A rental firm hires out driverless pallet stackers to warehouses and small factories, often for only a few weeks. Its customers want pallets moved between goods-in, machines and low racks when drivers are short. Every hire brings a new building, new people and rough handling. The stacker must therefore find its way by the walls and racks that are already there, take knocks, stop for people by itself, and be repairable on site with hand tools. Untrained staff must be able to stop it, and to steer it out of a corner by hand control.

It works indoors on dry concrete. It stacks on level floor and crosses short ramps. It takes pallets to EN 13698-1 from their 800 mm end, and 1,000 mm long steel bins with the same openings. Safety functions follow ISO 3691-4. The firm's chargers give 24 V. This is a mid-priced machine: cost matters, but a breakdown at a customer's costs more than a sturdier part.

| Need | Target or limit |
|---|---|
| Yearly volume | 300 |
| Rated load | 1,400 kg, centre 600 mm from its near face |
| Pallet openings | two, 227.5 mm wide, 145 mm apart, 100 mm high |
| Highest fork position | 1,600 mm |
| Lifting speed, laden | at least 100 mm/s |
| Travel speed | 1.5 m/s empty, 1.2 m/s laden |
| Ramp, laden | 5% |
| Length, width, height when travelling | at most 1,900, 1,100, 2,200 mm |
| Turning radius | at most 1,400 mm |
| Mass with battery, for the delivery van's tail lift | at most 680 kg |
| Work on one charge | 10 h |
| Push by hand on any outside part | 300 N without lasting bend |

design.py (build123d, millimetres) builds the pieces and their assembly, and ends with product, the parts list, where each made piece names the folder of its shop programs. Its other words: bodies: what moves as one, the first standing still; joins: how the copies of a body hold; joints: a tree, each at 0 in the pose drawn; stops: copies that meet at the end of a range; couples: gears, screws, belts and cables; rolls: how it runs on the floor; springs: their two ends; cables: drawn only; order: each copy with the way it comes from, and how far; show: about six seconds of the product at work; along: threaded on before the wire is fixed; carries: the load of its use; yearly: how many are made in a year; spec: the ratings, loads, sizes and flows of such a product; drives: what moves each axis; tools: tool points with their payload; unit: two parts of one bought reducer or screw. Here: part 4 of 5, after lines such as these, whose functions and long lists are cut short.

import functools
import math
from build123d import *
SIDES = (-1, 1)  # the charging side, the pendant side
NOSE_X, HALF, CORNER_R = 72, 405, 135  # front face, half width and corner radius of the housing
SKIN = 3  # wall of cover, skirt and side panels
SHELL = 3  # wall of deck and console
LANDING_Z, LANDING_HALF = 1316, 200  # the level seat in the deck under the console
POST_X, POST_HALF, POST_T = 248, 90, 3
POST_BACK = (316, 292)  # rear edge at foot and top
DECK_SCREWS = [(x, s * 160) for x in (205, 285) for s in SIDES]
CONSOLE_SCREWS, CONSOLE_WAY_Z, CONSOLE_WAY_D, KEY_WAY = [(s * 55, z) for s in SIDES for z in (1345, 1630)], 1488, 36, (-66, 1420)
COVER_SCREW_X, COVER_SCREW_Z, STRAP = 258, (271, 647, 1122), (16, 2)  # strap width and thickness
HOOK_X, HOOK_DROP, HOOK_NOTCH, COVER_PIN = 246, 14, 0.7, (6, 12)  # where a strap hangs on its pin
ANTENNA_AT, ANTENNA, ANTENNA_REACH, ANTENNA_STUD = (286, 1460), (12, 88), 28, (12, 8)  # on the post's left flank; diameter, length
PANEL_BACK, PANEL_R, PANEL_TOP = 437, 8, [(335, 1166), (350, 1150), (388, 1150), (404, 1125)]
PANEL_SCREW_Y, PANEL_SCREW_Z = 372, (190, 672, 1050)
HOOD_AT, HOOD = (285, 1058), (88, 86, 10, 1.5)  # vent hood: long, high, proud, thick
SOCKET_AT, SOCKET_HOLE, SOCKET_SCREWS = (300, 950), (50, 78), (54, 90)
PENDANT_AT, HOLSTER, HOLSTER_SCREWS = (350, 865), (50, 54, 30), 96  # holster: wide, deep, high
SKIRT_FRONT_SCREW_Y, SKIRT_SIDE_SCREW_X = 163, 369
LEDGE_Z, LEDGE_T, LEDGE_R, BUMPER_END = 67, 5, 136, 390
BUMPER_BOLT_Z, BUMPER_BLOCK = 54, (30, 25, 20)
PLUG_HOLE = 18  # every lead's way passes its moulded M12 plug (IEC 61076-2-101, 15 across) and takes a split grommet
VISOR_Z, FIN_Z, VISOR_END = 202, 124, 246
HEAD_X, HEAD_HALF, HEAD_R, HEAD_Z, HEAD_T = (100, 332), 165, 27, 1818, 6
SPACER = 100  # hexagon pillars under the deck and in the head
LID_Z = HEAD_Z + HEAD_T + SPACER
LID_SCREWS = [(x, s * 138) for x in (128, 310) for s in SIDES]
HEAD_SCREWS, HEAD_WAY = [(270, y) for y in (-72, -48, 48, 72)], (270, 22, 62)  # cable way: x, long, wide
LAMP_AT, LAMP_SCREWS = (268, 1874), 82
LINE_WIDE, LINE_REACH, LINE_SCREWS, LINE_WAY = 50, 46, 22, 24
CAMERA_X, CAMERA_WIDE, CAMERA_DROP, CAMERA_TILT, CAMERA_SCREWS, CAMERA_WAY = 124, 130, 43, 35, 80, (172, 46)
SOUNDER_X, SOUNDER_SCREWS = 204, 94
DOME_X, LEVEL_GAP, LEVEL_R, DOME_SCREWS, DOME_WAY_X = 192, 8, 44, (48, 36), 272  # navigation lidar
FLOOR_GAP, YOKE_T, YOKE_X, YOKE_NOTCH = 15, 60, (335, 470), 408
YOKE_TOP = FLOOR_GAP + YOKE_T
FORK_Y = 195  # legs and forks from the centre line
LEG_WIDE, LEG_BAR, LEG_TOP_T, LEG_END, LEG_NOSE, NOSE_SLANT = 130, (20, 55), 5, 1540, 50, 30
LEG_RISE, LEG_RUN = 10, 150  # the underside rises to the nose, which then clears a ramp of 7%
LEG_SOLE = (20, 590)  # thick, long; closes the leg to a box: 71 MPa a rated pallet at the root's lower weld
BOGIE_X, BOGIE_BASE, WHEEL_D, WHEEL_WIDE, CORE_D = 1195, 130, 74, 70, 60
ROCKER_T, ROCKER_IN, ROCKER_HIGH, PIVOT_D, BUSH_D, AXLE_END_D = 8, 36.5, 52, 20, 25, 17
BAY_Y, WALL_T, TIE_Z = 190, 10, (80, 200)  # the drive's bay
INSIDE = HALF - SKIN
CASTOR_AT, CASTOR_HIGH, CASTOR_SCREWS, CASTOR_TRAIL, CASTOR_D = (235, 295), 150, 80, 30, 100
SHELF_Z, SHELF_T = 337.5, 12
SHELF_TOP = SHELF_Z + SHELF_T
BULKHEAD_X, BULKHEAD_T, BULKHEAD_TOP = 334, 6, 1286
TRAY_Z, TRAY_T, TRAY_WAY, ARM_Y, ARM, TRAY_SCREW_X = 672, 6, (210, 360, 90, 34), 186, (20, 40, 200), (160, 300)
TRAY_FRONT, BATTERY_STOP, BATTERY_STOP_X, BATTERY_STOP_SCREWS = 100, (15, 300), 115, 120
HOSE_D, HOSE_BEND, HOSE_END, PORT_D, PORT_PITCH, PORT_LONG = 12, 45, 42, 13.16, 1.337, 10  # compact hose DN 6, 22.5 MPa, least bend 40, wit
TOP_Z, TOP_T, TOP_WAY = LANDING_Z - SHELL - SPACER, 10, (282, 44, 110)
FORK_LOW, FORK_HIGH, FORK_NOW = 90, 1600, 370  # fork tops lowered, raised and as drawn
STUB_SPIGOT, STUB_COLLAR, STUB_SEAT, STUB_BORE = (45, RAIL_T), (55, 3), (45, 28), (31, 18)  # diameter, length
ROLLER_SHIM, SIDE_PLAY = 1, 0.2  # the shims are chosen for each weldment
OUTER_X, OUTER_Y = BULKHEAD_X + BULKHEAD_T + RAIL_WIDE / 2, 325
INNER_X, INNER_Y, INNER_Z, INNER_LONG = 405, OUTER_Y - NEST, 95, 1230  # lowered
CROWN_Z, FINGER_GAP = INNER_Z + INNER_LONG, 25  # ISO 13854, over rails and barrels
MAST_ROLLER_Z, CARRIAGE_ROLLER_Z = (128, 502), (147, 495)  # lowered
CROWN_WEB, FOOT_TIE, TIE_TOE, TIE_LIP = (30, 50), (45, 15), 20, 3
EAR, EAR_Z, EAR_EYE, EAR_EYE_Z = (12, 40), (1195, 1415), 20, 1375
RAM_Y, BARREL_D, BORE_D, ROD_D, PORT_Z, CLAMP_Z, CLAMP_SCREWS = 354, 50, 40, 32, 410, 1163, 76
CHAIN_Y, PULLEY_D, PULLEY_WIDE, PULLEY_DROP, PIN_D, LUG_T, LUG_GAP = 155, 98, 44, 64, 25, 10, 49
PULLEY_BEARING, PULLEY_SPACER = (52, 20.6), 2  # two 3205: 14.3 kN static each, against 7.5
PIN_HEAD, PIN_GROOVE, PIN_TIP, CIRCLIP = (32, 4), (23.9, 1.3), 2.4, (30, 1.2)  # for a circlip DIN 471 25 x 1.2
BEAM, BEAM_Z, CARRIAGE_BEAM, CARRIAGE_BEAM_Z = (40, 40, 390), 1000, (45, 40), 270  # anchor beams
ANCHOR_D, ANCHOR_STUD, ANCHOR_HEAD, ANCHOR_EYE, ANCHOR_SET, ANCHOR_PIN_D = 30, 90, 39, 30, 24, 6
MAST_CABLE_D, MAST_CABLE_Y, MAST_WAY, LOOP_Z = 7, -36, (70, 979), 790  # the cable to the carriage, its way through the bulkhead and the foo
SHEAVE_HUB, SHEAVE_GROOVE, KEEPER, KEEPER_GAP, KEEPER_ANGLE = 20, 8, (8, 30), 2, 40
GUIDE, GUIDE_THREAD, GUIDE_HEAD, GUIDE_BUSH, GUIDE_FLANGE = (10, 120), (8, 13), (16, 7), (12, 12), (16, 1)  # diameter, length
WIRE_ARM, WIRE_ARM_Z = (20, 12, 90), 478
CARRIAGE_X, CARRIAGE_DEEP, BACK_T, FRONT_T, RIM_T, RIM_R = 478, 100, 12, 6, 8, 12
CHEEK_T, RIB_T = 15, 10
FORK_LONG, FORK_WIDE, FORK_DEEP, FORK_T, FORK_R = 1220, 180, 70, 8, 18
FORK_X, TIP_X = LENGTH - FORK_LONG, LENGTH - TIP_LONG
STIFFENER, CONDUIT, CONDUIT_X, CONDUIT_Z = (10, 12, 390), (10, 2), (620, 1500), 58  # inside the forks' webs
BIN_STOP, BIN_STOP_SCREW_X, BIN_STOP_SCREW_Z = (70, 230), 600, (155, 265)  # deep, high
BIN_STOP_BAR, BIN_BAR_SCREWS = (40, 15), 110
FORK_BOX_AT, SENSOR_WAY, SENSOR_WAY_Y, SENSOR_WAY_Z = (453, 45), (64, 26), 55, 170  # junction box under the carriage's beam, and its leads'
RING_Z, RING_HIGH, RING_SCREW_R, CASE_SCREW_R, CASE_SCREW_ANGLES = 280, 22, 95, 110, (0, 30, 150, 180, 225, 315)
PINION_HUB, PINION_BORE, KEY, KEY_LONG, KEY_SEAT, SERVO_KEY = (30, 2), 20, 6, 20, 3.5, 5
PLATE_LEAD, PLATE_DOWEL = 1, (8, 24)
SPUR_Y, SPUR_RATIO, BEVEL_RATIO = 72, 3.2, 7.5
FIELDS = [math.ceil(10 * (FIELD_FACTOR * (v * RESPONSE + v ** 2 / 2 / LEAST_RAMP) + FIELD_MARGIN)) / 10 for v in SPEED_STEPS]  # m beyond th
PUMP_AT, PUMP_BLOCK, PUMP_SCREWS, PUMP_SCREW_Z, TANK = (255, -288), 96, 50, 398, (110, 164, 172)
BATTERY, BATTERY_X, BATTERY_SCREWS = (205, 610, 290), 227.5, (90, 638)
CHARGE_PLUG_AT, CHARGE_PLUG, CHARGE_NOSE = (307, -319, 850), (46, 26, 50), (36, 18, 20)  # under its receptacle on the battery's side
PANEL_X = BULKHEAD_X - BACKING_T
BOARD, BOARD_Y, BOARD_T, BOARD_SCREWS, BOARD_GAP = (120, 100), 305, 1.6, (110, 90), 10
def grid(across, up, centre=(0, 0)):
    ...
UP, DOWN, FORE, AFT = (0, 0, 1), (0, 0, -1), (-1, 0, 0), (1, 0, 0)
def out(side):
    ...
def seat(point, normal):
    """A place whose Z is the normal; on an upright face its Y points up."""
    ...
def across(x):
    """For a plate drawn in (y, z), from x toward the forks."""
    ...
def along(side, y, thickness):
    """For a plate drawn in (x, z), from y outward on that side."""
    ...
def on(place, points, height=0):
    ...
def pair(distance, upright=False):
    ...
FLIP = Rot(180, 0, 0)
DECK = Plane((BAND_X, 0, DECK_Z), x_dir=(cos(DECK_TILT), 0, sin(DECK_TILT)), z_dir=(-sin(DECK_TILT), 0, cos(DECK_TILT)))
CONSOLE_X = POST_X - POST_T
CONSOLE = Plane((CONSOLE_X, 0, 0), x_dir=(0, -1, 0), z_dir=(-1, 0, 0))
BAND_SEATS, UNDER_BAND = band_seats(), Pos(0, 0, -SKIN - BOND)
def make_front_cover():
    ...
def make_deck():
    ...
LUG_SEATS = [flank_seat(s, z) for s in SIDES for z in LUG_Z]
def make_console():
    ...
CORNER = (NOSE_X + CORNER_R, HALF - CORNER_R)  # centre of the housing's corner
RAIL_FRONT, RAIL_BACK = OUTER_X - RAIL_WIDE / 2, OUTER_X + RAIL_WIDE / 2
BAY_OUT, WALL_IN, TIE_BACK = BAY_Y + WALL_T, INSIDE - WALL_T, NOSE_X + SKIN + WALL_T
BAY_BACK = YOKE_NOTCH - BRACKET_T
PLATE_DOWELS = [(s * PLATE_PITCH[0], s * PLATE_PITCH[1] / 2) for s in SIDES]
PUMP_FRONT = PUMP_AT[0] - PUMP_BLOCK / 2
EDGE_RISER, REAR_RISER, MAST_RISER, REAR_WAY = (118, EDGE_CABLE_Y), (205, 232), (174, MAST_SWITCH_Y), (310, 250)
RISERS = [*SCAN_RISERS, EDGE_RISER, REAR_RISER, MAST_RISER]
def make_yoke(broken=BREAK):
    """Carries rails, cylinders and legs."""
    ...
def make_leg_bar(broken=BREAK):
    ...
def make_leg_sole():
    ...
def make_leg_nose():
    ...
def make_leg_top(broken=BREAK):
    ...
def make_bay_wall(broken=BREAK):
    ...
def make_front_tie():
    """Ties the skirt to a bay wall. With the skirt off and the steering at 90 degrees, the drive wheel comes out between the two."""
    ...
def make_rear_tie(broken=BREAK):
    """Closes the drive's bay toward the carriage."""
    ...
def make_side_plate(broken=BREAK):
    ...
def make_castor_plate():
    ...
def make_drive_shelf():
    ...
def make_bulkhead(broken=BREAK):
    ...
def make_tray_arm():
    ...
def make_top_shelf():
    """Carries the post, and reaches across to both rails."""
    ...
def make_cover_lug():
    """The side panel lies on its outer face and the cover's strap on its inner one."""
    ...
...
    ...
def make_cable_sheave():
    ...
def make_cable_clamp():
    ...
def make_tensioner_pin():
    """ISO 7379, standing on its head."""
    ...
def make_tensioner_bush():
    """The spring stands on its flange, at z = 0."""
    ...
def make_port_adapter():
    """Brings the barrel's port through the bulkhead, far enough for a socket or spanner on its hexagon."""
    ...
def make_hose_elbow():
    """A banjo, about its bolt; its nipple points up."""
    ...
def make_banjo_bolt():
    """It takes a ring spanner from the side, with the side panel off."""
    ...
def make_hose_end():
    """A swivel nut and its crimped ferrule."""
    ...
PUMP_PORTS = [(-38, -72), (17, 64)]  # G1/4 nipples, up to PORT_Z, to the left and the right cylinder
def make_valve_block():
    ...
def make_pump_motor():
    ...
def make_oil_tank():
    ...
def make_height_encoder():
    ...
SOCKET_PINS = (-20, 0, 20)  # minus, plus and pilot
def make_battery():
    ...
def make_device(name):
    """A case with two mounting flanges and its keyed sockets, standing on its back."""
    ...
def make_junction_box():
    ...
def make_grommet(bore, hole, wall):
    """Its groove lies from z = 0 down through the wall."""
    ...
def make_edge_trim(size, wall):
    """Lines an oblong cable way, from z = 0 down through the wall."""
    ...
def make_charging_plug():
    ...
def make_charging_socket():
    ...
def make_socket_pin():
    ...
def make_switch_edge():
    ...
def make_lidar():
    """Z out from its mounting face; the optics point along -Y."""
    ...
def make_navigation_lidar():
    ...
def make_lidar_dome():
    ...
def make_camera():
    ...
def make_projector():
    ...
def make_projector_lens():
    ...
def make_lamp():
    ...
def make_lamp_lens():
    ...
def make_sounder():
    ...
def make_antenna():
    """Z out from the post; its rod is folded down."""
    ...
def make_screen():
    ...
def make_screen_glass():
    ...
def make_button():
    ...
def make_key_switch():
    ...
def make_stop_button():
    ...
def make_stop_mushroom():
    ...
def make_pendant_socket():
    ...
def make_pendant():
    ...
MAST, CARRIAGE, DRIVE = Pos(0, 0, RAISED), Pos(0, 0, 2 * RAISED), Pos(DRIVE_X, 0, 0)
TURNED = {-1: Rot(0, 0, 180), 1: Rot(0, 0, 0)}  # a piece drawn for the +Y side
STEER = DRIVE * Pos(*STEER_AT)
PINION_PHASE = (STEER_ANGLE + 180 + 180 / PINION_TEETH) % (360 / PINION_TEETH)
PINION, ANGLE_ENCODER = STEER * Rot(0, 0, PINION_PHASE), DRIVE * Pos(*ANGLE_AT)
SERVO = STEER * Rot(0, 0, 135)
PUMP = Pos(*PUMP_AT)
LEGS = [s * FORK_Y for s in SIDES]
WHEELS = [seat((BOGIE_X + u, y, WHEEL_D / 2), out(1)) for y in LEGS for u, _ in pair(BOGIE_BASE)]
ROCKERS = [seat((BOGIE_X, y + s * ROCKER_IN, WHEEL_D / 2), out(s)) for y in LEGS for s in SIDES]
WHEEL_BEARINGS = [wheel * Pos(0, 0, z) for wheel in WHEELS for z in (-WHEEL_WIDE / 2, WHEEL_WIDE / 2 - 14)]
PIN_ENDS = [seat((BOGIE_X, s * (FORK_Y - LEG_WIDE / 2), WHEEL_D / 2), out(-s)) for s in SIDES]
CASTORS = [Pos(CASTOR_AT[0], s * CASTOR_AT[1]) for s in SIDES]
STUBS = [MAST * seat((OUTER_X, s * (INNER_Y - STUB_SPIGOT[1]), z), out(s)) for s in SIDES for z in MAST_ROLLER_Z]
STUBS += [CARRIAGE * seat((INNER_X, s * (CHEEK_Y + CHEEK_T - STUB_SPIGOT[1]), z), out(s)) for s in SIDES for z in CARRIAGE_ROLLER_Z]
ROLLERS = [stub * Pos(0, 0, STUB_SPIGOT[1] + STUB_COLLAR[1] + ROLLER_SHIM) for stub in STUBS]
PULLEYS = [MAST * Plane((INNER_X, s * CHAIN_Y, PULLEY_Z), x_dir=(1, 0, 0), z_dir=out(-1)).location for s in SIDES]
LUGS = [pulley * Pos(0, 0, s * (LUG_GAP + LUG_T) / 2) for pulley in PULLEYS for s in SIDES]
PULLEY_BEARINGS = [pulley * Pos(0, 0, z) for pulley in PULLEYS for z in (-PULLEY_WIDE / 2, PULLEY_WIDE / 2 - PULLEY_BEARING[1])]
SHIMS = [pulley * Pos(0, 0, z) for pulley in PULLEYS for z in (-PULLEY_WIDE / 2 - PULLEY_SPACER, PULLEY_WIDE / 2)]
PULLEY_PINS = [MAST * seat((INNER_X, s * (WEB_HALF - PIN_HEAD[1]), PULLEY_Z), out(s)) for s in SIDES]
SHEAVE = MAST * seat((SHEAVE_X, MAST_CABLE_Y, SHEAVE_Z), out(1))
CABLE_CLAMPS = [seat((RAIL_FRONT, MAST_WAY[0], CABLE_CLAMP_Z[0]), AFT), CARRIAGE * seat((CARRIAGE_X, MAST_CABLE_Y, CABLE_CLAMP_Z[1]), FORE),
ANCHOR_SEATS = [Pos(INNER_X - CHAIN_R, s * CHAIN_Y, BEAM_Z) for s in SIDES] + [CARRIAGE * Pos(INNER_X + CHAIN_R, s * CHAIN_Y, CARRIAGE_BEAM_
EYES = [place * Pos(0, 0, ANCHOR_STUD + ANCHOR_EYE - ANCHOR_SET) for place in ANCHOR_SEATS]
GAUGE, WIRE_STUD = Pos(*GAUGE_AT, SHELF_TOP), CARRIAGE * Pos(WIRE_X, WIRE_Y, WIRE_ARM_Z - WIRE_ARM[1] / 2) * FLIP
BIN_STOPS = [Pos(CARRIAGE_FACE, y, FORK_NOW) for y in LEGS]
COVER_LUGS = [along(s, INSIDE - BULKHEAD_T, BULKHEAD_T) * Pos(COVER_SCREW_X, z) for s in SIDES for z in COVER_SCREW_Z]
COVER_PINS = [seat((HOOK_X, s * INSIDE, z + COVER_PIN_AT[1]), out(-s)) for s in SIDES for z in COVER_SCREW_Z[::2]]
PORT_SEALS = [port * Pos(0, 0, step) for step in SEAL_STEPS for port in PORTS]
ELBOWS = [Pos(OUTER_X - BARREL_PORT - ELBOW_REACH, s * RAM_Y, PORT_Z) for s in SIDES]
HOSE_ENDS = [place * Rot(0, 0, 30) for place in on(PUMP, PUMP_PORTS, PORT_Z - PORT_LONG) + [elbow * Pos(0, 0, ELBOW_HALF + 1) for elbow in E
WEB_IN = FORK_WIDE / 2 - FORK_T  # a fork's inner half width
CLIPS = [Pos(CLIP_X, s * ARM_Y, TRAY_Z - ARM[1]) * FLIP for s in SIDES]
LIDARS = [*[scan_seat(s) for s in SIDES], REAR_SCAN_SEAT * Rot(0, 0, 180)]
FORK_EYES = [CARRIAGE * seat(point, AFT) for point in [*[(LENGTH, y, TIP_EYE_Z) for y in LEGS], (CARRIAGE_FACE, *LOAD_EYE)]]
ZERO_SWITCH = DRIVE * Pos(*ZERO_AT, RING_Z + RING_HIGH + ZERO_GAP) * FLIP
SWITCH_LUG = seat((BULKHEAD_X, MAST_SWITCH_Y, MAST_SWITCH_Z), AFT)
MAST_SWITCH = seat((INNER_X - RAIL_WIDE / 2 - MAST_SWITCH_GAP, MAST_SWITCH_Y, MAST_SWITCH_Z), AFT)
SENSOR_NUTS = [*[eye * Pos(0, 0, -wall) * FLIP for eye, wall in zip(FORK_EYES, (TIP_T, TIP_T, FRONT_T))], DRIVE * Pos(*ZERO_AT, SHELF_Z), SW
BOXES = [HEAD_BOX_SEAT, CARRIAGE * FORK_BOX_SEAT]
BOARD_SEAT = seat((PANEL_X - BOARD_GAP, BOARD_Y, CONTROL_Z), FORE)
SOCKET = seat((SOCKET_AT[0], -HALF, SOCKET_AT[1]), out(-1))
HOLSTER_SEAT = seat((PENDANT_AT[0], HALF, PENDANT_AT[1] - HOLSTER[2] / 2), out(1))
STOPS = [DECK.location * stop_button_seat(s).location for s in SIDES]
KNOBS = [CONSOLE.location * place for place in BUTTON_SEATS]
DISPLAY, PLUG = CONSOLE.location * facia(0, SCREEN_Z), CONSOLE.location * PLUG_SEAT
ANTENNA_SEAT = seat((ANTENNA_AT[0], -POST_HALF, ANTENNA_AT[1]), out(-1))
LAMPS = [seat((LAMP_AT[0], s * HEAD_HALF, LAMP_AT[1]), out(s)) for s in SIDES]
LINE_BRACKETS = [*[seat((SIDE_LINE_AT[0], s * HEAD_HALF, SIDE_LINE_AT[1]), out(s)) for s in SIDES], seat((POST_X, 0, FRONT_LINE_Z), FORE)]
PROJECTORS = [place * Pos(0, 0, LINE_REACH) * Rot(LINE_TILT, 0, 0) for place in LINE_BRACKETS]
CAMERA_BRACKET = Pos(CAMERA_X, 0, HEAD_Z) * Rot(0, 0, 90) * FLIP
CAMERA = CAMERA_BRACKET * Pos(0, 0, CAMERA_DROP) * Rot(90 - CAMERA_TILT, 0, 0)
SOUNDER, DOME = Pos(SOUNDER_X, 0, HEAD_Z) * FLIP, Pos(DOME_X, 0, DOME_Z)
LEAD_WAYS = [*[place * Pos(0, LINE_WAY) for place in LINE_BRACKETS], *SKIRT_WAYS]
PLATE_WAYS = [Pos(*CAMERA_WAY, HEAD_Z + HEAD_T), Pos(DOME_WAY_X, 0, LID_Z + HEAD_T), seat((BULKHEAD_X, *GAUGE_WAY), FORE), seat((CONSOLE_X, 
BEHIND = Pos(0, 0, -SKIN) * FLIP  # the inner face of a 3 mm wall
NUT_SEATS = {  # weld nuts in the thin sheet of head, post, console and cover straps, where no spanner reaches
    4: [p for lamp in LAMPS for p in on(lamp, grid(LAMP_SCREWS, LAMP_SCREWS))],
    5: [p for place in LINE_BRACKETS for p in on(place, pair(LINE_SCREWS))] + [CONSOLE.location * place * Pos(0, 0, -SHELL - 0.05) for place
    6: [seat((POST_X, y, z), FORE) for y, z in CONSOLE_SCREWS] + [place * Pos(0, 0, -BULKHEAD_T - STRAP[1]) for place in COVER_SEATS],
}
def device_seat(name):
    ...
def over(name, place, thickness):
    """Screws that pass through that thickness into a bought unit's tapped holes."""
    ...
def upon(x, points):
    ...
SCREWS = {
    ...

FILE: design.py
    "Head screw": ("ISO4762", 6, 16, on(Pos(), HEAD_SCREWS, HEAD_Z + HEAD_T)),
    "Lid screw": ("ISO7380", 6, 12, on(Pos(), LID_SCREWS, LID_Z + HEAD_T)),
    "Lamp screw": ("ISO7380", 4, 12, [p for lamp in LAMPS for p in on(lamp, grid(LAMP_SCREWS, LAMP_SCREWS), 6)]),
    "Bracket screw": ("ISO7380", 5, 10, [p for place in LINE_BRACKETS for p in on(place, pair(LINE_SCREWS), SKIN)] + on(CAMERA_BRACKET, pair(CAMERA_SCREWS), SKIN)),
    "Swivel screw": ("ISO7380", 5, 10, [p for place in PROJECTORS for p in over("Projector", place, SKIN)] + over("Camera", CAMERA, SKIN)),
    "Sounder screw": ("ISO7380", 4, 8, on(SOUNDER, pair(SOUNDER_SCREWS, True), 3)),
    "Navigation lidar screw": ("ISO4762", 3, 10, over("Navigation lidar", DOME, HEAD_T)),
    "Levelling screw": ("ISO4762", 5, 20, on(DOME, LEVEL_SCREWS)),
}


def each(piece, places):
    return [place * piece for place in places]


def screws(name):
    return each(make_screw(*SCREWS[name][:3]), SCREWS[name][3])


if __name__ == "__main__":
    assembly = Compound(children=[
        Pos(0, 0, FLOOR_GAP) * make_yoke(),  # Yoke-1
        *each(make_leg_bar(), [Pos(YOKE_X[1], y + s * (LEG_WIDE - LEG_BAR[0]) / 2, FLOOR_GAP + LEG_BAR[1] / 2) for y in LEGS for s in SIDES]),  # Leg bar
        *each(make_leg_sole(), [Pos(YOKE_X[1], y, FLOOR_GAP + LEG_SOLE[0] / 2) for y in LEGS]),  # Leg sole
        *each(make_leg_nose(), [Pos(LEG_END - LEG_NOSE / 2, y, FLOOR_GAP + (LEG_BAR[1] + LEG_RISE) / 2) for y in LEGS]),  # Leg nose
        *each(make_leg_top(), [Pos(YOKE_X[1], y, YOKE_TOP - LEG_TOP_T) for y in LEGS]),  # Leg top
        *each(make_bay_wall(), [along(s, BAY_Y, WALL_T) for s in SIDES]),  # Bay wall
        *each(make_front_tie(), [across(NOSE_X + SKIN) * Pos(s * SKIRT_FRONT_SCREW_Y, 0) for s in SIDES]),  # Front tie
        across(BAY_BACK) * make_rear_tie(),  # Rear tie-1
        *each(make_side_plate(), [along(s, WALL_IN, WALL_T) for s in SIDES]),  # Side plate
        *each(make_castor_plate(), [castor * Pos(0, 0, CASTOR_HIGH) * TURNED[s] for s, castor in zip(SIDES, CASTORS)]),  # Castor plate
        Pos(0, 0, SHELF_Z) * make_drive_shelf(),  # Drive shelf-1
        across(BULKHEAD_X) * make_bulkhead(),  # Bulkhead-1
        *each(make_outer_rail(), [Pos(OUTER_X, s * OUTER_Y, YOKE_TOP) * TURNED[-s] for s in SIDES]),  # Outer rail
        *each(make_ear(), [Pos(RAIL_BACK + EAR[0] / 2, s * (OUTER_Y - EAR[1] / 2), EAR_Z[0]) for s in SIDES]),  # Ear
        Pos(RAIL_FRONT + BEAM[0] / 2, 0, BEAM_Z + BEAM[1] / 2) * make_anchor_beam(),  # Anchor beam-1
        *each(make_tray_arm(), [Pos(BULKHEAD_X, s * ARM_Y, TRAY_Z - ARM[1] / 2) for s in SIDES]),  # Tray arm
        Pos(0, 0, TOP_Z - TOP_T) * make_top_shelf(),  # Top shelf-1
        *each(make_cover_lug(), COVER_LUGS),  # Cover lug
        *each(make_dowel(*COVER_PIN), COVER_PINS),  # Cover pin
        *each(make_panel_tab(), [seat((PANEL_BACK - SKIN - BULKHEAD_T / 2, s * PANEL_SCREW_Y, z), (s, 0, 0)) for s in SIDES for z in PANEL_SCREW_Z]),  # Panel tab
        SWITCH_LUG * make_switch_lug(),  # Switch lug-1
        *each(make_band_lug(), [place * UNDER_BAND * TURNED[-s] for s, place in zip(SIDES, BAND_SEATS)]),  # Band lug
        *each(make_band_stay(), [place * UNDER_BAND for place in BAND_SEATS[2:]]),  # Band stay

        *each(make_rocker(), ROCKERS),  # Rocker
        *each(make_rocker_bush(), ROCKERS),  # Rocker bush
        *each(make_wheel_axle(), [wheel * Pos(0, 0, -ROCKER_IN - ROCKER_T) for wheel in WHEELS]),  # Wheel axle
        *each(make_wheel_core(), WHEELS),  # Wheel core
        *each(make_load_tyre(), WHEELS),  # Load tyre
        *each(make_ring(20, 28.6, 14, 1), WHEEL_BEARINGS),  # Wheel bearing inner
        *each(make_ring(29.2, 47, 14, 1), WHEEL_BEARINGS),  # Wheel bearing outer
        *each(make_bogie_pin(), [end * Pos(0, 0, -BOGIE_PIN[-1][1]) for end in PIN_ENDS]),  # Bogie pin
        *each(make_ring(8.4, 24, 2), PIN_ENDS),  # Bogie washer
        *each(make_castor_top(), CASTORS),  # Castor top
        *each(make_castor_fork(), CASTORS),  # Castor fork
        *each(make_castor_wheel(), [castor * CASTOR_AXLE.location for castor in CASTORS]),  # Castor wheel

        DRIVE * Pos(0, 0, SHELF_Z) * make_drive_plate(),  # Drive plate-1
        *each(make_dowel(*PLATE_DOWEL), on(DRIVE, PLATE_DOWELS, SHELF_TOP - PLATE_DOWEL[1])),  # Plate dowel
        DRIVE * make_slewing_ring_inner(),  # Slewing ring inner-1
        DRIVE * make_slewing_ring_gear(),  # Slewing ring gear-1
        DRIVE * make_gear_case(),  # Gear case-1
        DRIVE * make_input_pinion(),  # Input pinion-1
        DRIVE * Pos(0, SPUR_Y) * make_bevel_shaft(),  # Bevel shaft-1
        DRIVE * make_wheel_hub(),  # Wheel hub-1
        DRIVE * make_wheel_centre(),  # Wheel centre-1
        DRIVE * make_drive_tyre(),  # Drive tyre-1
        DRIVE * make_traction_motor(),  # Traction motor-1
        DRIVE * make_traction_rotor(),  # Traction rotor-1
        DRIVE * make_brake(),  # Brake-1
        DRIVE * make_brake_disc(),  # Brake disc-1
        DRIVE * Pos(0, 0, BRAKE_TOP) * make_traction_encoder(),  # Traction encoder-1
        STEER * make_steering_reducer(),  # Steering reducer-1
        PINION * make_reducer_output(),  # Reducer output-1
        STEER * make_reducer_sun(),  # Reducer sun-1
        SERVO * make_steering_motor(),  # Steering motor-1
        STEER * make_steering_rotor(),  # Steering rotor-1
        PINION * Pos(0, 0, PINION_Z) * make_steering_pinion(),  # Steering pinion-1
        PINION * Pos(PINION_BORE / 2 - KEY_SEAT + KEY / 2, 0, KEY_Z) * make_key(),  # Pinion key-1
        PINION * Pos(0, 0, PINION_Z - 3) * make_ring(9, 28, 3),  # Pinion washer-1
        ZERO_SWITCH * make_barrel_sensor(),  # Zero switch-1
        ANGLE_ENCODER * make_angle_encoder(),  # Angle encoder-1
        ANGLE_ENCODER * Rot(0, 0, -PINION_PHASE) * make_angle_pinion(),  # Angle pinion-1

        *each(make_cylinder_barrel(), [Pos(OUTER_X, s * RAM_Y, YOKE_TOP) for s in SIDES]),  # Cylinder barrel
        *each(make_cylinder_rod(), [MAST * Pos(OUTER_X, s * RAM_Y, CROWN_Z) for s in SIDES]),  # Cylinder rod
        *each(make_barrel_clamp(), [Pos(OUTER_X, s * OUTER_Y, CLAMP_Z) * TURNED[s] for s in SIDES]),  # Barrel clamp
        MAST * Pos(INNER_X, -INNER_Y, INNER_Z) * make_left_inner_rail(),  # Left inner rail-1
        MAST * Pos(INNER_X, INNER_Y, INNER_Z) * TURNED[-1] * make_right_inner_rail(),  # Right inner rail-1
        MAST * Pos(INNER_X, 0, CROWN_Z) * make_crown(),  # Crown-1
        MAST * Pos(INNER_X, 0, CROWN_Z - CROWN_WEB[1] / 2) * make_crown_web(),  # Crown web-1
        MAST * Pos(TIE_X, 0, INNER_Z - FOOT_TIE[1] / 2) * make_foot_tie(),  # Foot tie-1
        *each(make_stub_axle(), STUBS),  # Stub axle
        *each(make_ring(STUB_SEAT[0] + 0.1, STUB_COLLAR[0], ROLLER_SHIM), [roller * Pos(0, 0, -ROLLER_SHIM) for roller in ROLLERS]),  # Roller shim
        *each(make_roller_hub(), ROLLERS),  # Roller hub
        *each(make_roller_ring(), ROLLERS),  # Roller ring
        *each(make_thrust_roller(), [roller * THRUST_AXIS.location for roller in ROLLERS]),  # Thrust roller
        *each(make_pulley_lug(), LUGS),  # Pulley lug
        *each(make_chain_pulley(), PULLEYS),  # Chain pulley
        *each(make_pulley_pin(), PULLEY_PINS),  # Pulley pin
        *each(make_circlip(), [pin * Pos(0, 0, PIN_GROOVE_Z + PIN_GROOVE[1] - CIRCLIP[1]) for pin in PULLEY_PINS]),  # Pulley circlip
        *each(make_pulley_bearing(outer=False), PULLEY_BEARINGS),  # Pulley bearing inner
        *each(make_pulley_bearing(outer=True), PULLEY_BEARINGS),  # Pulley bearing outer
        *each(make_ring(25.1, 32, PULLEY_SPACER), SHIMS),  # Pulley shim
        *each(make_chain_anchor(), [place * Pos(0, 0, -ANCHOR_SET) for place in ANCHOR_SEATS]),  # Chain anchor
        *each(make_shoulder_screw(), [eye * seat((0, ANCHOR_D / 2, 0), out(1)) for eye in EYES]),  # Anchor pin
        *each(make_lock_nut(5), [eye * seat((0, -ANCHOR_D / 2, 0), out(-1)) for eye in EYES]),  # Anchor pin nut
        *each(make_nut(16, 24, 14.8), [place * FLIP for place in ANCHOR_SEATS]),  # Anchor nut
        *each(make_nut(16, 24, 14.8), [place * Pos(0, 0, BEAM[1]) for place in ANCHOR_SEATS]),  # Anchor lock nut
        GAUGE * make_height_encoder(),  # Height encoder-1
        WIRE_STUD * make_wire_stud(),  # Wire stud-1
        MAST_SWITCH * make_barrel_sensor(),  # Mast switch-1
        SHEAVE * Pos(0, 0, SHEAVE_HUB / 2) * make_sheave_lug(),  # Sheave lug-1
        *each(make_dowel(*KEEPER), on(SHEAVE, KEEPERS, SHEAVE_HUB / 2 + LUG_T - KEEPER[1])),  # Keeper pin
        SHEAVE * make_sheave_hub(),  # Sheave hub-1
        SHEAVE * make_cable_sheave(),  # Cable sheave-1
        *each(make_cable_clamp(), CABLE_CLAMPS),  # Cable clamp
        Pos(SLIDE_X, MAST_CABLE_Y, SLIDE_Z) * make_tensioner_slide(),  # Tensioner slide-1
        *each(make_tensioner_bush(), on(Pos(), GUIDES, SPRING_Z)),  # Tensioner bush
        *each(make_tensioner_spring(), on(Pos(), GUIDES, SPRING_Z)),  # Tensioner spring
        *each(make_tensioner_pin(), on(Pos(), GUIDES, BEAM_Z - GUIDE[1] - GUIDE_HEAD[1])),  # Tensioner pin

        CARRIAGE * across(CARRIAGE_X) * make_carriage_back(),  # Carriage back-1
        CARRIAGE * across(CARRIAGE_X) * Pos(SENSOR_WAY_Y, SENSOR_WAY_Z, BACK_T) * make_edge_trim(SENSOR_WAY, BACK_T),  # Carriage grommet-1
        CARRIAGE * across(CARRIAGE_FACE - FRONT_T) * make_carriage_front(),  # Carriage front-1
        CARRIAGE * across(CARRIAGE_X) * make_carriage_rim(),  # Carriage rim-1
        *each(make_carriage_rib(), [CARRIAGE * along(s, CHEEK_Y + (CHEEK_T - RIB_T) / 2, RIB_T) for s in SIDES]),  # Carriage rib
        *each(make_roller_cheek(), [CARRIAGE * along(-1, CHEEK_Y, CHEEK_T), CARRIAGE * along(1, CHEEK_Y, CHEEK_T) * Pos(0, sum(CARRIAGE_ROLLER_Z), CHEEK_T) * FLIP]),  # Roller cheek
        CARRIAGE * Pos(CARRIAGE_X - CARRIAGE_BEAM[0] / 2, 0, CARRIAGE_BEAM_Z + CARRIAGE_BEAM[1] / 2) * make_carriage_beam(),  # Carriage beam-1
        *each(make_fork(), [Pos(FORK_X, y, FORK_NOW) for y in LEGS]),  # Fork
        *each(make_fork_stiffener(), [Pos(FORK_X, y + s * (WEB_IN - STIFFENER[0] / 2), FORK_NOW - FORK_DEEP + STIFFENER[1] / 2) for y in LEGS for s in SIDES]),  # Fork stiffener

        *each(make_fork_conduit(), [CARRIAGE * Pos(sum(CONDUIT_X) / 2, s * (FORK_Y - WEB_IN + CONDUIT[0]), CONDUIT_Z) * TURNED[-s] for s in SIDES]),  # Fork conduit
        *each(make_tip_plate(), [Pos(TIP_X, y, FORK_NOW - FORK_T) for y in LEGS]),  # Tip plate
        *each(make_tip_rim(), [Pos(TIP_X, y, FORK_NOW - FORK_T) for y in LEGS]),  # Tip rim
        CARRIAGE * Pos(CARRIAGE_X, WIRE_Y, WIRE_ARM_Z) * make_wire_arm(),  # Wire arm-1
        *each(make_bin_stop(), BIN_STOPS),  # Bin stop
        *each(make_bin_stop_lid(), [stop * Pos(0, 0, BIN_STOP[1] - SKIN) for stop in BIN_STOPS]),  # Bin stop lid
        *each(make_bin_stop_bar(), [stop * Pos(BIN_STOP_BAR[0] / 2, 0, z - FORK_LOW) for stop in BIN_STOPS for z in BIN_STOP_SCREW_Z]),  # Bin stop bar
        *each(make_barrel_sensor(), FORK_EYES),  # Fork sensor
        *each(make_nut(12, 17, 4), SENSOR_NUTS),  # Sensor nut
        *each(make_junction_box(), BOXES),  # Junction box

        Pos(PUMP_FRONT, PUMP_AT[1], SHELF_TOP) * make_pump_bracket(),  # Pump bracket-1
        PUMP * make_valve_block(),  # Valve block-1
        PUMP * make_pump_motor(),  # Pump motor-1
        PUMP * make_oil_tank(),  # Oil tank-1
        *each(make_hose_elbow(), ELBOWS),  # Hose elbow
        *each(make_ring(*PORT_SEAL), PORT_SEALS),  # Port seal
        *each(make_port_adapter(), [seal * Pos(0, 0, PORT_SEAL[2]) for seal in PORT_SEALS[:2]]),  # Port adapter
        *each(make_banjo_bolt(), [seal * Pos(0, 0, PORT_SEAL[2]) for seal in PORT_SEALS[4:]]),  # Banjo bolt
        *each(make_hose_end(), HOSE_ENDS),  # Hose end
        Pos(0, 0, TRAY_Z) * make_battery_tray(),  # Battery tray-1
        *each(make_edge_trim(TRAY_WAY[2:], TRAY_T), [Pos(TRAY_WAY[0], s * TRAY_WAY[1], TRAY_Z + TRAY_T) for s in SIDES]),  # Edge trim
        *each(make_hose_clip(), CLIPS),  # Hose clip
        Pos(BATTERY_X, 0, TRAY_Z + TRAY_T) * make_battery(),  # Battery-1
        Pos(BATTERY_STOP_X, 0, TRAY_Z + TRAY_T + BATTERY_STOP[0] / 2) * make_battery_stop(),  # Battery stop-1
        Pos(*CHARGE_PLUG_AT) * make_charging_plug(),  # Charging plug-1
        across(PANEL_X) * make_control_plate(),  # Control plate-1
        across(PANEL_X) * make_heat_plate(),  # Heat plate-1
        device_seat("Main contactor") * make_device("Main contactor"),  # Main contactor-1
        device_seat("Main fuse") * make_device("Main fuse"),  # Main fuse-1
        device_seat("Pump fuse") * make_device("Pump fuse"),  # Pump fuse-1
        device_seat("Precharge relay") * make_device("Precharge relay"),  # Precharge relay-1
        device_seat("Converter") * make_device("Converter"),  # Converter-1
        device_seat("Safety relay") * make_device("Safety relay"),  # Safety relay-1
        device_seat("Controller") * make_device("Controller"),  # Controller-1
        device_seat("Tilt sensor") * make_device("Tilt sensor"),  # Tilt sensor-1
        device_seat("Traction inverter") * make_device("Traction inverter"),  # Traction inverter-1
        device_seat("Steering drive") * make_device("Steering drive"),  # Steering drive-1
        device_seat("Steering fuse") * make_device("Steering fuse"),  # Steering fuse-1
        BOARD_SEAT * make_output_board(),  # Output board-1
        *each(make_pillar(3, 5.5, BOARD_GAP, 6), upon(PANEL_X, BOARD_FIXINGS)),  # Board pillar
        seat((BULKHEAD_X, *MAST_WAY), FORE) * make_grommet(MAST_CABLE_D + 0.5, PLUG_HOLE, BULKHEAD_T),  # Mast grommet-1
        *each(make_grommet(5.5, PLUG_HOLE, SKIN), LEAD_WAYS),  # Grommet
        *each(make_grommet(5.5, PLUG_HOLE, HEAD_T), PLATE_WAYS),  # Plate grommet
        *each(make_grommet(5.5, PLUG_HOLE, SHELF_T), on(Pos(), RISERS, SHELF_TOP)),  # Shelf grommet
        seat((REAR_WAY[0], BAY_OUT, REAR_WAY[1]), out(1)) * make_grommet(5.5, PLUG_HOLE, WALL_T),  # Wall grommet-1
        seat((CONSOLE_X, 0, CONSOLE_WAY_Z), FORE) * make_grommet(30, CONSOLE_WAY_D, 2 * POST_T),  # Console grommet-1
        *each(make_weld_nut(4), [place * BEHIND for place in NUT_SEATS[4]]),  # Weld nut M4
        *each(make_weld_nut(5), [place * BEHIND for place in NUT_SEATS[5]]),  # Weld nut M5
        *each(make_weld_nut(6), [place * BEHIND for place in NUT_SEATS[6]]),  # Weld nut M6

        Pos() * make_left_panel(),  # Left panel-1
        Pos() * make_right_panel(),  # Right panel-1
        *each(make_vent_hood(), [seat((HOOD_AT[0], s * HALF, HOOD_AT[1]), out(s)) for s in SIDES]),  # Vent hood
        SOCKET * make_charging_socket(),  # Charging socket-1
        *each(make_socket_pin(), on(SOCKET, [(0, v) for v in SOCKET_PINS], -22)),  # Socket pin
        *each(make_lock_nut(4), on(SOCKET * BEHIND, grid(*SOCKET_SCREWS))),  # Socket lock nut
        HOLSTER_SEAT * make_holster(),  # Holster-1
        *each(make_lock_nut(5), on(HOLSTER_SEAT * BEHIND, pair(HOLSTER_SCREWS))),  # Holster nut
        HOLSTER_SEAT * make_pendant(),  # Pendant-1
        Pos() * make_skirt(),  # Skirt-1
        *each(make_visor(), [Pos(CORNER[0], -CORNER[1], VISOR_Z + SKIN) * FLIP, Pos(*CORNER, VISOR_Z)]),  # Visor
        *each(make_guard_fin(), [Pos(CORNER[0], -CORNER[1], FIN_Z + SKIN) * FLIP, Pos(*CORNER, FIN_Z)]),  # Guard fin
        *each(make_lidar_plate(), LIDARS[:2]),  # Lidar plate
        *each(make_lidar(), LIDARS),  # Lidar
        Pos(0, 0, LEDGE_Z) * make_bumper_ledge(),  # Bumper ledge-1
        Pos() * make_bumper_rim(),  # Bumper rim-1
        *each(make_bumper_block(), [place * Pos(0, LEDGE_Z - BUMPER_BLOCK[1] / 2 - BUMPER_BOLT_Z, BUMPER_BLOCK[2] / 2) for place in BUMPER_SEATS]),  # Bumper block
        Pos() * make_switch_edge(),  # Switch edge-1
        Pos() * make_front_cover(),  # Front cover-1
        *each(make_cover_strap(), [Pos(CORNER[0], s * INSIDE, z) * Rot(90 - 90 * s, 0, 0) for s in SIDES for z in COVER_SCREW_Z]),  # Cover strap
        DECK.location * make_deck(),  # Deck-1
        *each(make_pillar(6, 10, SPACER, HEAD_T), on(Pos(), DECK_SCREWS, TOP_Z) + on(Pos(), LID_SCREWS, HEAD_Z + HEAD_T)),  # Pillar
        *each(make_ring(6.4, 18, 1.6), on(Pos(), DECK_SCREWS, LANDING_Z)),  # Deck washer
        *each(make_stop_button(), STOPS),  # Stop button
        *each(make_stop_mushroom(), STOPS),  # Stop mushroom

        Pos(0, 0, TOP_Z) * make_post_foot(),  # Post foot-1
        Pos(0, 0, POST_Z) * make_post(),  # Post-1
        across(POST_BACK[0]) * Pos(0, POST_Z) * Rot(-POST_LEAN, 0, 0) * make_post_back(),  # Post back-1
        Pos(0, 0, HEAD_Z) * make_post_cap(),  # Post cap-1
        ANTENNA_SEAT * make_antenna(),  # Antenna-1
        CONSOLE.location * make_console_back(),  # Console back-1
        *each(make_console_lug(), [CONSOLE.location * place for place in LUG_SEATS]),  # Console lug
        CONSOLE.location * make_console(),  # Console-1
        *each(make_ring(5.3, 10, 1), [CONSOLE.location * place for place in LUG_SEATS]),  # Console washer
        *each(make_ring(4.3, 12, 1), over("Screen", DISPLAY, SHELL)),  # Screen washer
        DISPLAY * make_screen(),  # Screen-1
        DISPLAY * make_screen_glass(),  # Screen glass-1
        *each(make_button(), KNOBS[:-1]),  # Button
        KNOBS[-1] * make_key_switch(),  # Key switch-1
        *each(make_nut(22, 27, 5), [place * BEHIND for place in STOPS + KNOBS]),  # Panel nut
        PLUG * make_pendant_socket(),  # Pendant socket-1
        PLUG * BEHIND * make_nut(16, 20, 4),  # Socket nut-1
        Pos(0, 0, HEAD_Z) * make_head_floor(),  # Head floor-1
        Pos(0, 0, HEAD_Z + HEAD_T) * make_head_wall(),  # Head wall-1
        across(HEAD_X[1] - SKIN) * Pos(0, HEAD_Z + HEAD_T) * make_head_back(),  # Head back-1
        Pos(0, 0, LID_Z) * make_head_lid(),  # Head lid-1
        *each(make_lamp(), LAMPS),  # Lamp
        *each(make_lamp_lens(), LAMPS),  # Lamp lens
        *each(make_projector_bracket(), LINE_BRACKETS),  # Projector bracket
        *each(make_projector(), PROJECTORS),  # Projector
        *each(make_projector_lens(), PROJECTORS),  # Projector lens
        CAMERA_BRACKET * make_camera_bracket(),  # Camera bracket-1
        CAMERA * make_camera(),  # Camera-1
        SOUNDER * make_sounder(),  # Sounder-1
        DOME * Pos(0, 0, -HEAD_T) * make_levelling_plate(),  # Levelling plate-1
        *each(make_ring(5.3, 10, LEVEL_GAP), on(DOME, LEVEL_SCREWS, -HEAD_T - LEVEL_GAP)),  # Levelling sleeve
        DOME * make_navigation_lidar(),  # Navigation lidar-1
        DOME * make_lidar_dome(),  # Lidar dome-1

        *screws("Castor screw"),  # Castor screw
        *screws("Bogie screw"),  # Bogie screw
        *screws("Drive plate screw"),  # Drive plate screw
        *screws("Slewing ring screw"),  # Slewing ring screw
        *screws("Gear case screw"),  # Gear case screw
        *screws("Zero screw"),  # Zero screw
        *screws("Wheel screw"),  # Wheel screw
        *screws("Motor screw"),  # Motor screw
        *screws("Brake screw"),  # Brake screw
        *screws("Encoder screw"),  # Encoder screw
        *screws("Reducer screw"),  # Reducer screw
        *screws("Angle encoder screw"),  # Angle encoder screw
        *screws("Servo screw"),  # Servo screw
        *screws("Pinion screw"),  # Pinion screw
        *screws("Pump foot screw"),  # Pump foot screw
        *screws("Pump screw"),  # Pump screw
        *screws("Tray screw"),  # Tray screw
        *screws("Battery screw"),  # Battery screw
        *screws("Battery stop screw"),  # Battery stop screw
        *screws("Backing screw"),  # Backing screw
        *screws("Device screw"),  # Device screw
        *screws("Board screw"),  # Board screw
        *screws("Barrel screw"),  # Barrel screw
        *screws("Rod screw"),  # Rod screw
        *screws("Tie screw"),  # Tie screw
        *screws("Clamp screw"),  # Clamp screw
        *screws("Sheave screw"),  # Sheave screw
        *screws("Cable clamp screw"),  # Cable clamp screw
        *screws("Bin stop screw"),  # Bin stop screw
        *screws("Bin bar screw"),  # Bin bar screw
        *screws("Clip screw"),  # Clip screw
        *screws("Height encoder screw"),  # Height encoder screw
        *screws("Box screw"),  # Box screw
        *screws("Panel screw"),  # Panel screw
        *screws("Cover screw"),  # Cover screw
        *screws("Band screw"),  # Band screw
        *screws("Socket screw"),  # Socket screw
        *screws("Holster screw"),  # Holster screw
        *screws("Skirt screw"),  # Skirt screw
        *screws("Bumper screw"),  # Bumper screw
        *screws("Edge screw"),  # Edge screw
        *screws("Lidar screw"),  # Lidar screw
        *screws("Post screw"),  # Post screw
        *screws("Deck screw"),  # Deck screw
        *screws("Console back screw"),  # Console back screw
        *screws("Console screw"),  # Console screw
        *screws("Screen screw"),  # Screen screw
        *screws("Head screw"),  # Head screw
        *screws("Lid screw"),  # Lid screw
        *screws("Lamp screw"),  # Lamp screw
        *screws("Bracket screw"),  # Bracket screw
        *screws("Swivel screw"),  # Swivel screw
        *screws("Sounder screw"),  # Sounder screw
        *screws("Navigation lidar screw"),  # Navigation lidar screw
        *screws("Levelling screw"),  # Levelling screw
    ])


# ======== The product ========
GREY, BLACK, BRIGHT, BLACK_PLASTIC = "#3b3a3c paint", "#242427 paint", "zinc steel", "#1d1d20 plastic"
MILD, STRONG, ALLOY = "mild steel S235", "structural steel S355", "aluminium 6061-T6"
CARBON, TOUGH, BRONZE = "steel C45", "alloy steel 42CrMo4", "phosphor bronze"
MADE = {
    (STRONG, GREY): "Yoke, Leg bar, Leg sole, Leg nose, Leg top, Carriage back, Carriage rib, Roller cheek, Carriage beam, Fork, Fork stiffener, Tip plate, Anchor beam, Stub axle, Bay wall, Drive shelf, Bulkhead, Carriage front",
    (STRONG, BLACK): "Outer rail, Left inner rail, Right inner rail, Crown, Crown web, Ear, Foot tie, Pulley lug, Drive plate",
    (MILD, GREY): "Front tie, Rear tie, Side plate, Castor plate, Tray arm, Top shelf, Cover lug, Panel tab, Switch lug, Band lug, Band stay, Carriage rim, Tip rim, Fork conduit, Left panel, Right panel, Skirt, Visor, Guard fin, Lidar plate, "
                  "Bumper ledge, Bumper rim, Bumper block, Battery tray, Battery stop, Wire arm, Bin stop, Bin stop lid, Bin stop bar",
    (MILD, BLACK): "Vent hood, Holster, Post, Post back, Post foot, Post cap, Console back, Console lug, Head floor, Head wall, Head back, Head lid, Levelling plate, Projector bracket, Camera bracket, Sheave lug",
    (MILD, BRIGHT): "Barrel clamp, Cover strap, Pump bracket, Tensioner slide",
    ("spring steel", "blackened steel"): "Tensioner spring",
    (MILD, "blackened steel"): "Wheel core",
    (STRONG, BRIGHT): "Rocker",
    (CARBON, "blackened steel"): "Wheel axle",
    (TOUGH, BRIGHT): "Pulley pin",
    (TOUGH, "blackened steel"): "Chain pulley, Chain anchor, Steering pinion, Bogie pin",
    (BRONZE, "bronze"): "Rocker bush",
    ("TPU", "#2c2a28 rubber"): "Load tyre",
    (ALLOY, "aluminium"): "Control plate, Heat plate",
    ("ABS", "#f09a0a plastic"): "Front cover",
    ("ABS", BLACK_PLASTIC): "Deck, Console",
    ("FR4", "green plastic"): "Output board",
}
GEARBOX, SLEWING = "spur and bevel wheel gearbox 24:1, 435 N m, 11 kN wheel load", "four-point slewing ring, module 2, 123 teeth"
REDUCER = "planetary reducer 35:1 for a steering pinion, with tapered roller bearings in its nose, 5 kN radial"
MOTOR, SERVO_MOTOR = "induction traction motor 24 V 1.5 kW 3000 rpm", "servo motor 24 V 400 W 1.27 N m with absolute encoder"
BRAKE, CYLINDER = "spring-applied brake 24 V 28 W 16 N m with hand release", "single-acting hydraulic cylinder 40/32 x 780 with hose-burst valve"
POWER_PACK = "hydraulic power pack 24 V 2.2 kW 16 MPa with check, relief and seat valves and a pressure-compensated proportional lowering valve"
# The castors stand at their working height, pressing with 0.6 kN each; their spring travel has no joint
CASTOR, ROLLER, WHEEL = "sprung swivel castor 100 x 50", "combined mast roller bearing 45 x 88.9 with its thrust roller", "polyurethane drive wheel 230 x 85"
PULLEY_UNIT, SHEAVE_UNIT = "sealed double-row ball bearing 3205, 25 x 52 x 20.6", "cable sheave 114 on a ball bearing, with an M8 hub"
ANGLE_UNIT = "safety multi-turn slewing ring encoder 24 V, PL d, with measuring pinion, module 2, 20 teeth"
SCANNER = f"270 degree safety laser scanner 24 V 4 W, PL d, 3 m range, fields switched to {', '.join(map(str, FIELDS))} m, two OSSD outputs, on a lead with an M12 plug"
SCREEN_UNIT, STOP_UNIT, LAMP_UNIT = "touch screen 8 inch 24 V 8 W", "emergency stop button 22 mm, two contacts", "LED signal lamp 24 V 4 W, green and amber"
LINE_UNIT, DOME_UNIT, SOCKET_UNIT = "red line projector 24 V 5 W", "360 degree 3D lidar 24 V 7 W", "charging socket 80 A with pilot contact"
# name: what is ordered, finish, material, grams
BOUGHT = {
    "Slewing ring inner": (SLEWING, "blackened steel", "steel", 5800), "Slewing ring gear": (SLEWING, "blackened steel", "steel", 2700),
    "Gear case": (GEARBOX, "black paint", "cast iron", 14000), "Input pinion": (GEARBOX, "steel", "steel", 300), "Bevel shaft": (GEARBOX, "steel", "steel", 1400), "Wheel hub": (GEARBOX, "steel", "steel", 2700),
    "Wheel centre": (WHEEL, "black paint", "cast iron", 5200), "Drive tyre": (WHEEL, "#c8642a rubber", "rubber", 1300),
    "Traction motor": (MOTOR, "black paint", "aluminium", 11000), "Traction rotor": (MOTOR, "steel", "steel", 5000),
    "Brake": (BRAKE, BRIGHT, "steel", 3200), "Brake disc": (BRAKE, "dark grey plastic", "aluminium", 200), "Traction encoder": ("safety sine-cosine shaft-end encoder 5 V", BLACK_PLASTIC, "plastic", 60),
    "Steering reducer": (REDUCER, "aluminium", "aluminium", 1100), "Reducer output": (REDUCER, "steel", "steel", 750), "Reducer sun": (REDUCER, "steel", "steel", 100),
    "Steering motor": (SERVO_MOTOR, "black paint", "aluminium", 1100), "Steering rotor": (SERVO_MOTOR, "steel", "steel", 350),
    "Pinion key": ("parallel key DIN 6885 B 6 x 6 x 20", "steel", "steel", 6), "Pinion washer": ("washer DIN 440 M8", BRIGHT, "steel", 13), "Deck washer": ("washer ISO 7093 M6", "blackened steel", "steel", 3), "Bogie washer": ("washer ISO 7093 M8", BRIGHT, "steel", 6),
    "Pulley circlip": ("circlip DIN 471 25 x 1.2", "blackened steel", "spring steel", 2), "Screen washer": ("washer ISO 7093 M4", BRIGHT, "steel", 1), "Roller shim": ("shim ring DIN 988 45 x 55 x 1", "steel", "steel", 6),
    "Anchor pin": ("shoulder screw ISO 7379 6 x 30, class 12.9", "blackened steel", "steel", 11), "Wire stud": ("M5 end fitting of the draw wire", "nickel", "brass", 5), "Hose clip": ("pipe clip DIN 3016 12 x 12", BRIGHT, "steel", 12),
    **{f"Weld nut M{d}": (f"square weld nut DIN 928 M{d}", BLACK, "steel", d - 3) for d in WELD_NUTS},
    "Sensor nut": ("lock nut M12 x 1", "nickel", "brass", 4), "Zero switch": ("inductive switch M12 24 V", "nickel", "brass", 30), "Fork sensor": ("photoelectric sensor M12 24 V", "nickel", "brass", 30),
    "Castor top": (CASTOR, BRIGHT, "steel", 800), "Castor fork": (CASTOR, BRIGHT, "steel", 1400), "Castor wheel": (CASTOR, "#c8642a rubber", "polyurethane", 1100),
    "Cylinder barrel": (CYLINDER, BLACK, "steel", 8150), "Cylinder rod": (CYLINDER, "chrome", "steel", 5750),
    "Roller hub": (ROLLER, "steel", "steel", 380), "Roller ring": (ROLLER, "steel", "steel", 780), "Thrust roller": (ROLLER, "steel", "steel", 35),
    "Pulley bearing inner": (PULLEY_UNIT, "steel", "steel", 60), "Pulley bearing outer": (PULLEY_UNIT, "steel", "steel", 120), "Pulley shim": ("spacer ring 25 x 32 x 2", "steel", "steel", 5),
    "Sheave hub": (SHEAVE_UNIT, BRIGHT, "steel", 45), "Cable sheave": (SHEAVE_UNIT, BLACK_PLASTIC, "PA6", 90), "Cable clamp": ("cable clamp DIN 3015, 7 mm", BLACK_PLASTIC, "PP", 16),
    "Tensioner pin": ("shoulder screw ISO 7379 10 x 120, class 12.9", "blackened steel", "steel", 88), "Tensioner bush": ("dry-running flanged bush 10 x 12 x 12", "dark grey plastic", "acetal (POM)", 1),
    "Port adapter": ("straight adapter G1/4 male to female, 31.5 MPa", BRIGHT, "steel", 35), "Port seal": ("self-centring bonded seal G1/4, steel with an NBR lip", BRIGHT, "steel", 1),
    "Hose elbow": ("banjo elbow G1/4, 25 MPa", BRIGHT, "steel", 42), "Banjo bolt": ("banjo bolt G1/4, 25 MPa", BRIGHT, "steel", 40), "Hose end": ("swivel hose end G1/4 for DN 6", BRIGHT, "steel", 55),
    "Valve block": (POWER_PACK, "aluminium", "aluminium", 3600), "Pump motor": (POWER_PACK, "black paint", "steel", 9500), "Oil tank": (POWER_PACK, "#e4e0d0 plastic", "HDPE", 4200),
    "Height encoder": ("draw-wire encoder 2 m 24 V with CAN", "aluminium", "aluminium", 400), "Mast switch": ("inductive safety switch M12 24 V, PL d, two OSSD outputs", "nickel", "brass", 30),
    "Angle encoder": (ANGLE_UNIT, "aluminium", "aluminium", 350), "Angle pinion": (ANGLE_UNIT, "steel", "steel", 170),
    "Battery": ("lithium iron phosphate battery 24 V 180 Ah, 250 A lasting and 400 A for 30 s, with protection, thermistors and BMS", "#35506e paint", "steel", 58000),
    "Main contactor": ("two-pole contactor 24 V, 200 A a pole, with mirror contact", BLACK_PLASTIC, "plastic", 900), "Precharge relay": ("relay 24 V with precharge resistor 10 ohm 25 W and 5 A fuse", BLACK_PLASTIC, "plastic", 120),
    "Main fuse": ("fuse holder with 125 A and 15 A fuses", "#8a2a22 plastic", "plastic", 250), "Pump fuse": ("fuse holder with 150 A fuse", "#8a2a22 plastic", "plastic", 220),
    "Steering fuse": ("two-pole fuse holder with 30 A slow fuses", "#8a2a22 plastic", "plastic", 70), "Converter": ("isolated DC converter 24 V 240 W with remote on/off", "aluminium", "aluminium", 600),
    "Safety relay": ("configurable safety relay 24 V, PL d, with speed and angle monitors, field selection, contactor feedback and two-pole 2 A outputs, instant and delayed", "yellow plastic", "plastic", 650),
    "Tilt sensor": ("two-axis safety tilt sensor 24 V, PL d, gyro-compensated, two OSSD outputs", "aluminium", "aluminium", 120),
    "Controller": ("vehicle controller 24 V 20 W with radio, CAN and Ethernet", "#2f4f86 paint", "aluminium", 1600), "Antenna": ("hinged WLAN antenna on an M12 x 1 base, with lead and SMA plug", BLACK_PLASTIC, "brass", 30),
    "Traction inverter": ("AC traction inverter 24 V 200 A with quick stop and safe torque-off", BLACK_PLASTIC, "aluminium", 1200), "Steering drive": ("servo drive 24 V 60 A with safe torque-off", BLACK_PLASTIC, "aluminium", 400),
    "Junction box": ("M12 junction box, eight ports", "dark grey plastic", "plastic", 150), "Grommet": ("split grommet 5.5 x 18 x 3", "black rubber", "rubber", 2),
    "Plate grommet": ("split grommet 5.5 x 18 x 6", "black rubber", "rubber", 3), "Shelf grommet": ("split grommet 5.5 x 18 x 12", "black rubber", "rubber", 4), "Wall grommet": ("split grommet 5.5 x 18 x 10", "black rubber", "rubber", 4),
    "Console grommet": ("grommet 30 x 36 x 6", "black rubber", "rubber", 4), "Edge trim": ("rubber edge trim for 6 mm plate", "black rubber", "rubber", 5),
    "Carriage grommet": ("oblong grommet 64 x 26 x 12", "black rubber", "rubber", 5),
    "Mast grommet": ("split grommet 7.5 x 18 x 6", "black rubber", "rubber", 3), "Charging plug": ("battery plug 80 A with pilot contact", "#8a2a22 plastic", "plastic", 110),
    "Board pillar": ("hexagon pillar M3 x 10", "brass", "brass", 2), "Pillar": ("hexagon pillar M6 x 100", BRIGHT, "steel", 65), "Levelling sleeve": ("spacer sleeve 5.3 x 10 x 8, shimmed until the lidar is level", "blackened steel", "steel", 4),
    "Charging socket": (SOCKET_UNIT, BLACK_PLASTIC, "plastic", 150), "Socket pin": (SOCKET_UNIT, "nickel", "copper", 13),
    "Pendant": ("hand control pendant 24 V with enabling switch and stop button", "#e8a818 plastic", "plastic", 450), "Pendant socket": ("circular connector M16 with plug", "#d8c040 plastic", "plastic", 40), "Socket nut": ("panel nut M16 x 1", BLACK_PLASTIC, "plastic", 2),
    "Switch edge": ("safety switch edge 34 x 25 on its rail", "#2a2a2a rubber", "aluminium", 1300), "Lidar": (SCANNER, BLACK_PLASTIC, "aluminium", 350),
    "Navigation lidar": (DOME_UNIT, "#8d9096 paint", "aluminium", 230), "Lidar dome": (DOME_UNIT, "#20262e plastic", "glass", 35), "Camera": ("depth camera 24 V 6 W", BLACK, "aluminium", 400),
    "Projector": (LINE_UNIT, BLACK, "aluminium", 180), "Projector lens": (LINE_UNIT, "#ff3030 plastic", "PC", 8),
    "Lamp": (LAMP_UNIT, BLACK_PLASTIC, "plastic", 110), "Lamp lens": (LAMP_UNIT, "#c9c6d0 plastic", "PC", 40), "Sounder": ("voice sounder 24 V 5 W", "#6a6a6e plastic", "plastic", 120),
    "Screen": (SCREEN_UNIT, BLACK_PLASTIC, "plastic", 650), "Screen glass": (SCREEN_UNIT, "#8f8bb4 plastic", "glass", 90),
    "Button": ("push button 22 mm 24 V", "nickel", "brass", 35), "Key switch": ("key switch 22 mm 24 V with key: off, automatic, manual", "nickel", "brass", 50), "Panel nut": ("panel nut M22 x 1", BLACK_PLASTIC, "plastic", 3),
    "Stop button": (STOP_UNIT, "#f0d040 plastic", "plastic", 50), "Stop mushroom": (STOP_UNIT, "#d02020 plastic", "plastic", 12),
}
STANDARD = {"Wheel bearing inner": "BEARING 6204", "Wheel bearing outer": "BEARING 6204", "Cover pin": "ISO2338 6x12", "Plate dowel": "ISO2338 8x24", "Keeper pin": "ISO2338 8x30",
            "Anchor nut": "ISO4032 M16", "Anchor lock nut": "ISO4032 M16", "Anchor pin nut": "ISO7040 M5", "Holster nut": "ISO7040 M5", "Socket lock nut": "ISO10511 M4", "Console washer": "ISO7089 M5"}
BRIGHT_SCREWS = ["Skirt screw", "Cover screw", "Console screw", "Panel screw", "Clamp screw", "Swivel screw", "Bin stop screw"]


def thread(male, d, pitch, low, high, place=Pos()):
    return {"male": male, "d": d, "pitch": pitch, "from": list((place * Pos(0, 0, high)).position), "to": list((place * Pos(0, 0, low)).position)}


THREADS = {name: [thread(False, d, PITCH[d], -depth, 0, place) for place in places] for name, (d, depth, places) in TAPS.items()}
THREADS["Slewing ring gear"].append(thread(False, 6, 1, -10, 0, Pos(*ZERO_AT, RING_Z + RING_HIGH)))
THREADS |= {f"Weld nut M{d}": [thread(False, d, PITCH[d], 0, high)] for d, (_, high) in WELD_NUTS.items()}
THREADS |= {"Anchor pin": [thread(True, 5, 0.8, ANCHOR_PIN_END, -ANCHOR_D)], "Wire stud": [thread(True, 5, 0.8, -8, 0)], "Sheave hub": [thread(False, 8, PITCH[8], -SHEAVE_HUB / 2, SHEAVE_HUB / 2)]}
THREADS |= {"Tensioner pin": [thread(True, GUIDE_THREAD[0], PITCH[GUIDE_THREAD[0]], 0, GUIDE_THREAD[1], Pos(0, 0, GUIDE_HEAD[1] + GUIDE[1]))], "Antenna": [thread(True, ANTENNA_STUD[0], 1, -ANTENNA_STUD[1], 0)]}
THREADS["Cylinder barrel"].append(thread(False, PORT_D, PORT_PITCH, -PORT_LONG - 2, 0, seat((-BARREL_PORT, 0, PORT_Z - YOKE_TOP), FORE)))
THREADS["Valve block"] += [thread(True, PORT_D, PORT_PITCH, -PORT_LONG, 0, Pos(*port, PORT_Z)) for port in PUMP_PORTS]
THREADS |= {"Port adapter": [thread(True, PORT_D, PORT_PITCH, -PORT_SEAL[2] - PORT_LONG, 0), thread(False, PORT_D, PORT_PITCH, ADAPTER_LONG - PORT_LONG - 2, ADAPTER_LONG)],
            "Banjo bolt": [thread(True, PORT_D, PORT_PITCH, -BANJO_GRIP - PORT_LONG, 3 - BANJO_GRIP)]}
THREADS |= {"Hose elbow": [thread(True, PORT_D, PORT_PITCH, 0, PORT_LONG, Pos(0, 0, ELBOW_HALF + 1))], "Hose end": [thread(False, PORT_D, PORT_PITCH, 0, PORT_LONG)]}
THREADS |= {name: [thread(True, 12, 1, -40, 0)] for name in ("Zero switch", "Mast switch", "Fork sensor")}
THREADS |= {name: [thread(True, 22, 1, -16, 0)] for name in ("Button", "Key switch", "Stop button")}
THREADS |= {"Sensor nut": [thread(False, 12, 1, 0, 4)], "Panel nut": [thread(False, 22, 1, 0, 5)], "Pendant socket": [thread(True, 16, 1, -18, 0)], "Socket nut": [thread(False, 16, 1, 0, 4)],
            "Pillar": [thread(True, 6, 1, -HEAD_T, 0), thread(False, 6, 1, SPACER - 12, SPACER)], "Board pillar": [thread(True, 3, 0.5, -6, 0), thread(False, 3, 0.5, BOARD_GAP - 6, BOARD_GAP)]}
PIECES = {name: {"folder": name.lower().replace(" ", "_"), "material": material, "finish": finish} for (material, finish), names in MADE.items() for name in names.split(", ")}
PIECES |= {name: {"bought": what, "finish": finish, "material": material, "grams": grams} | ({"threads": THREADS[name]} if name in THREADS else {}) for name, (what, finish, material, grams) in BOUGHT.items()}
PIECES |= {name: {"bought": what} for name, what in STANDARD.items()}
PIECES["Pulley circlip"]["flexible"] = True
PIECES |= {name: {"bought": f"{standard} M{d}x{long}", "finish": BRIGHT if name in BRIGHT_SCREWS else "blackened steel"} for name, (standard, d, long, _) in SCREWS.items()}


def copies(names, *numbers):
    """Copies of one or more pieces by number; all of them for a screw, else the first."""
    return [f"{name}-{k}" for name in names.split(", ") for k in numbers or range(1, len(SCREWS[name][3]) + 1 if name in SCREWS else 2)]


def upto(last, first=1):
    return range(first, last + 1)


def axis_of(place):
    return [round(v, 5) for v in Plane(place).z_dir]


# ---- Bodies and joints ----
SIDE_NAMES = ("left", "right")

BODIES = {
    "chassis": ["Yoke-1"],
    "steering head": copies("Slewing ring gear, Gear case, Gear case screw, Zero screw"),
    "drive wheel": copies("Wheel hub, Wheel centre, Drive tyre, Wheel screw"),
    "bevel shaft": copies("Bevel shaft"),
    "traction rotor": copies("Input pinion, Traction rotor, Brake disc"),
    "steering pinion": copies("Reducer output, Steering pinion, Pinion key, Pinion washer, Pinion screw"),
    "steering rotor": copies("Reducer sun, Steering rotor"),
    "angle pinion": copies("Angle pinion"),
    "inner mast": copies("Left inner rail, Right inner rail, Crown, Crown web, Foot tie, Tie screw, Rod screw, Sheave lug, Sheave hub, Sheave screw") + copies("Cylinder rod, Pulley pin, Pulley circlip, Keeper pin", 1, 2)
    + copies("Stub axle, Roller shim, Roller hub, Pulley lug, Pulley bearing inner, Pulley shim", *upto(4)),
    "sheave": copies("Cable sheave"),
    "tensioner": ["Tensioner slide-1", "Cable clamp-3"] + copies("Tensioner bush", 1, 2) + copies("Cable clamp screw", 5, 6),
    "carriage": copies("Carriage back, Carriage grommet, Carriage front, Carriage rim, Carriage beam, Wire arm, Wire stud, Bin stop screw, Bin bar screw") + copies("Carriage rib, Roller cheek, Fork, Fork conduit, Tip plate, Tip rim, Bin stop, Bin stop lid", 1, 2)
    + copies("Fork sensor, Sensor nut", 1, 2, 3) + copies("Fork stiffener, Bin stop bar", *upto(4)) + copies("Stub axle, Roller shim, Roller hub", *upto(8, 5))
    + copies("Chain anchor, Anchor pin, Anchor pin nut, Anchor nut, Anchor lock nut, Box screw, Cable clamp screw", 3, 4) + copies("Junction box, Cable clamp", 2),
}


def hinge(name, base, place, body=None, **more):
    return {"name": name, "type": "hinge", "on": base, "moves": body or name, "at": list(place.position), "axis": axis_of(place), **more}


BOGIE_ROCK = round(math.degrees(math.asin((YOKE_TOP - LEG_TOP_T - WHEEL_D / 2 - ROCKER_HIGH / 2) / (BOGIE_BASE / 2))), 1)
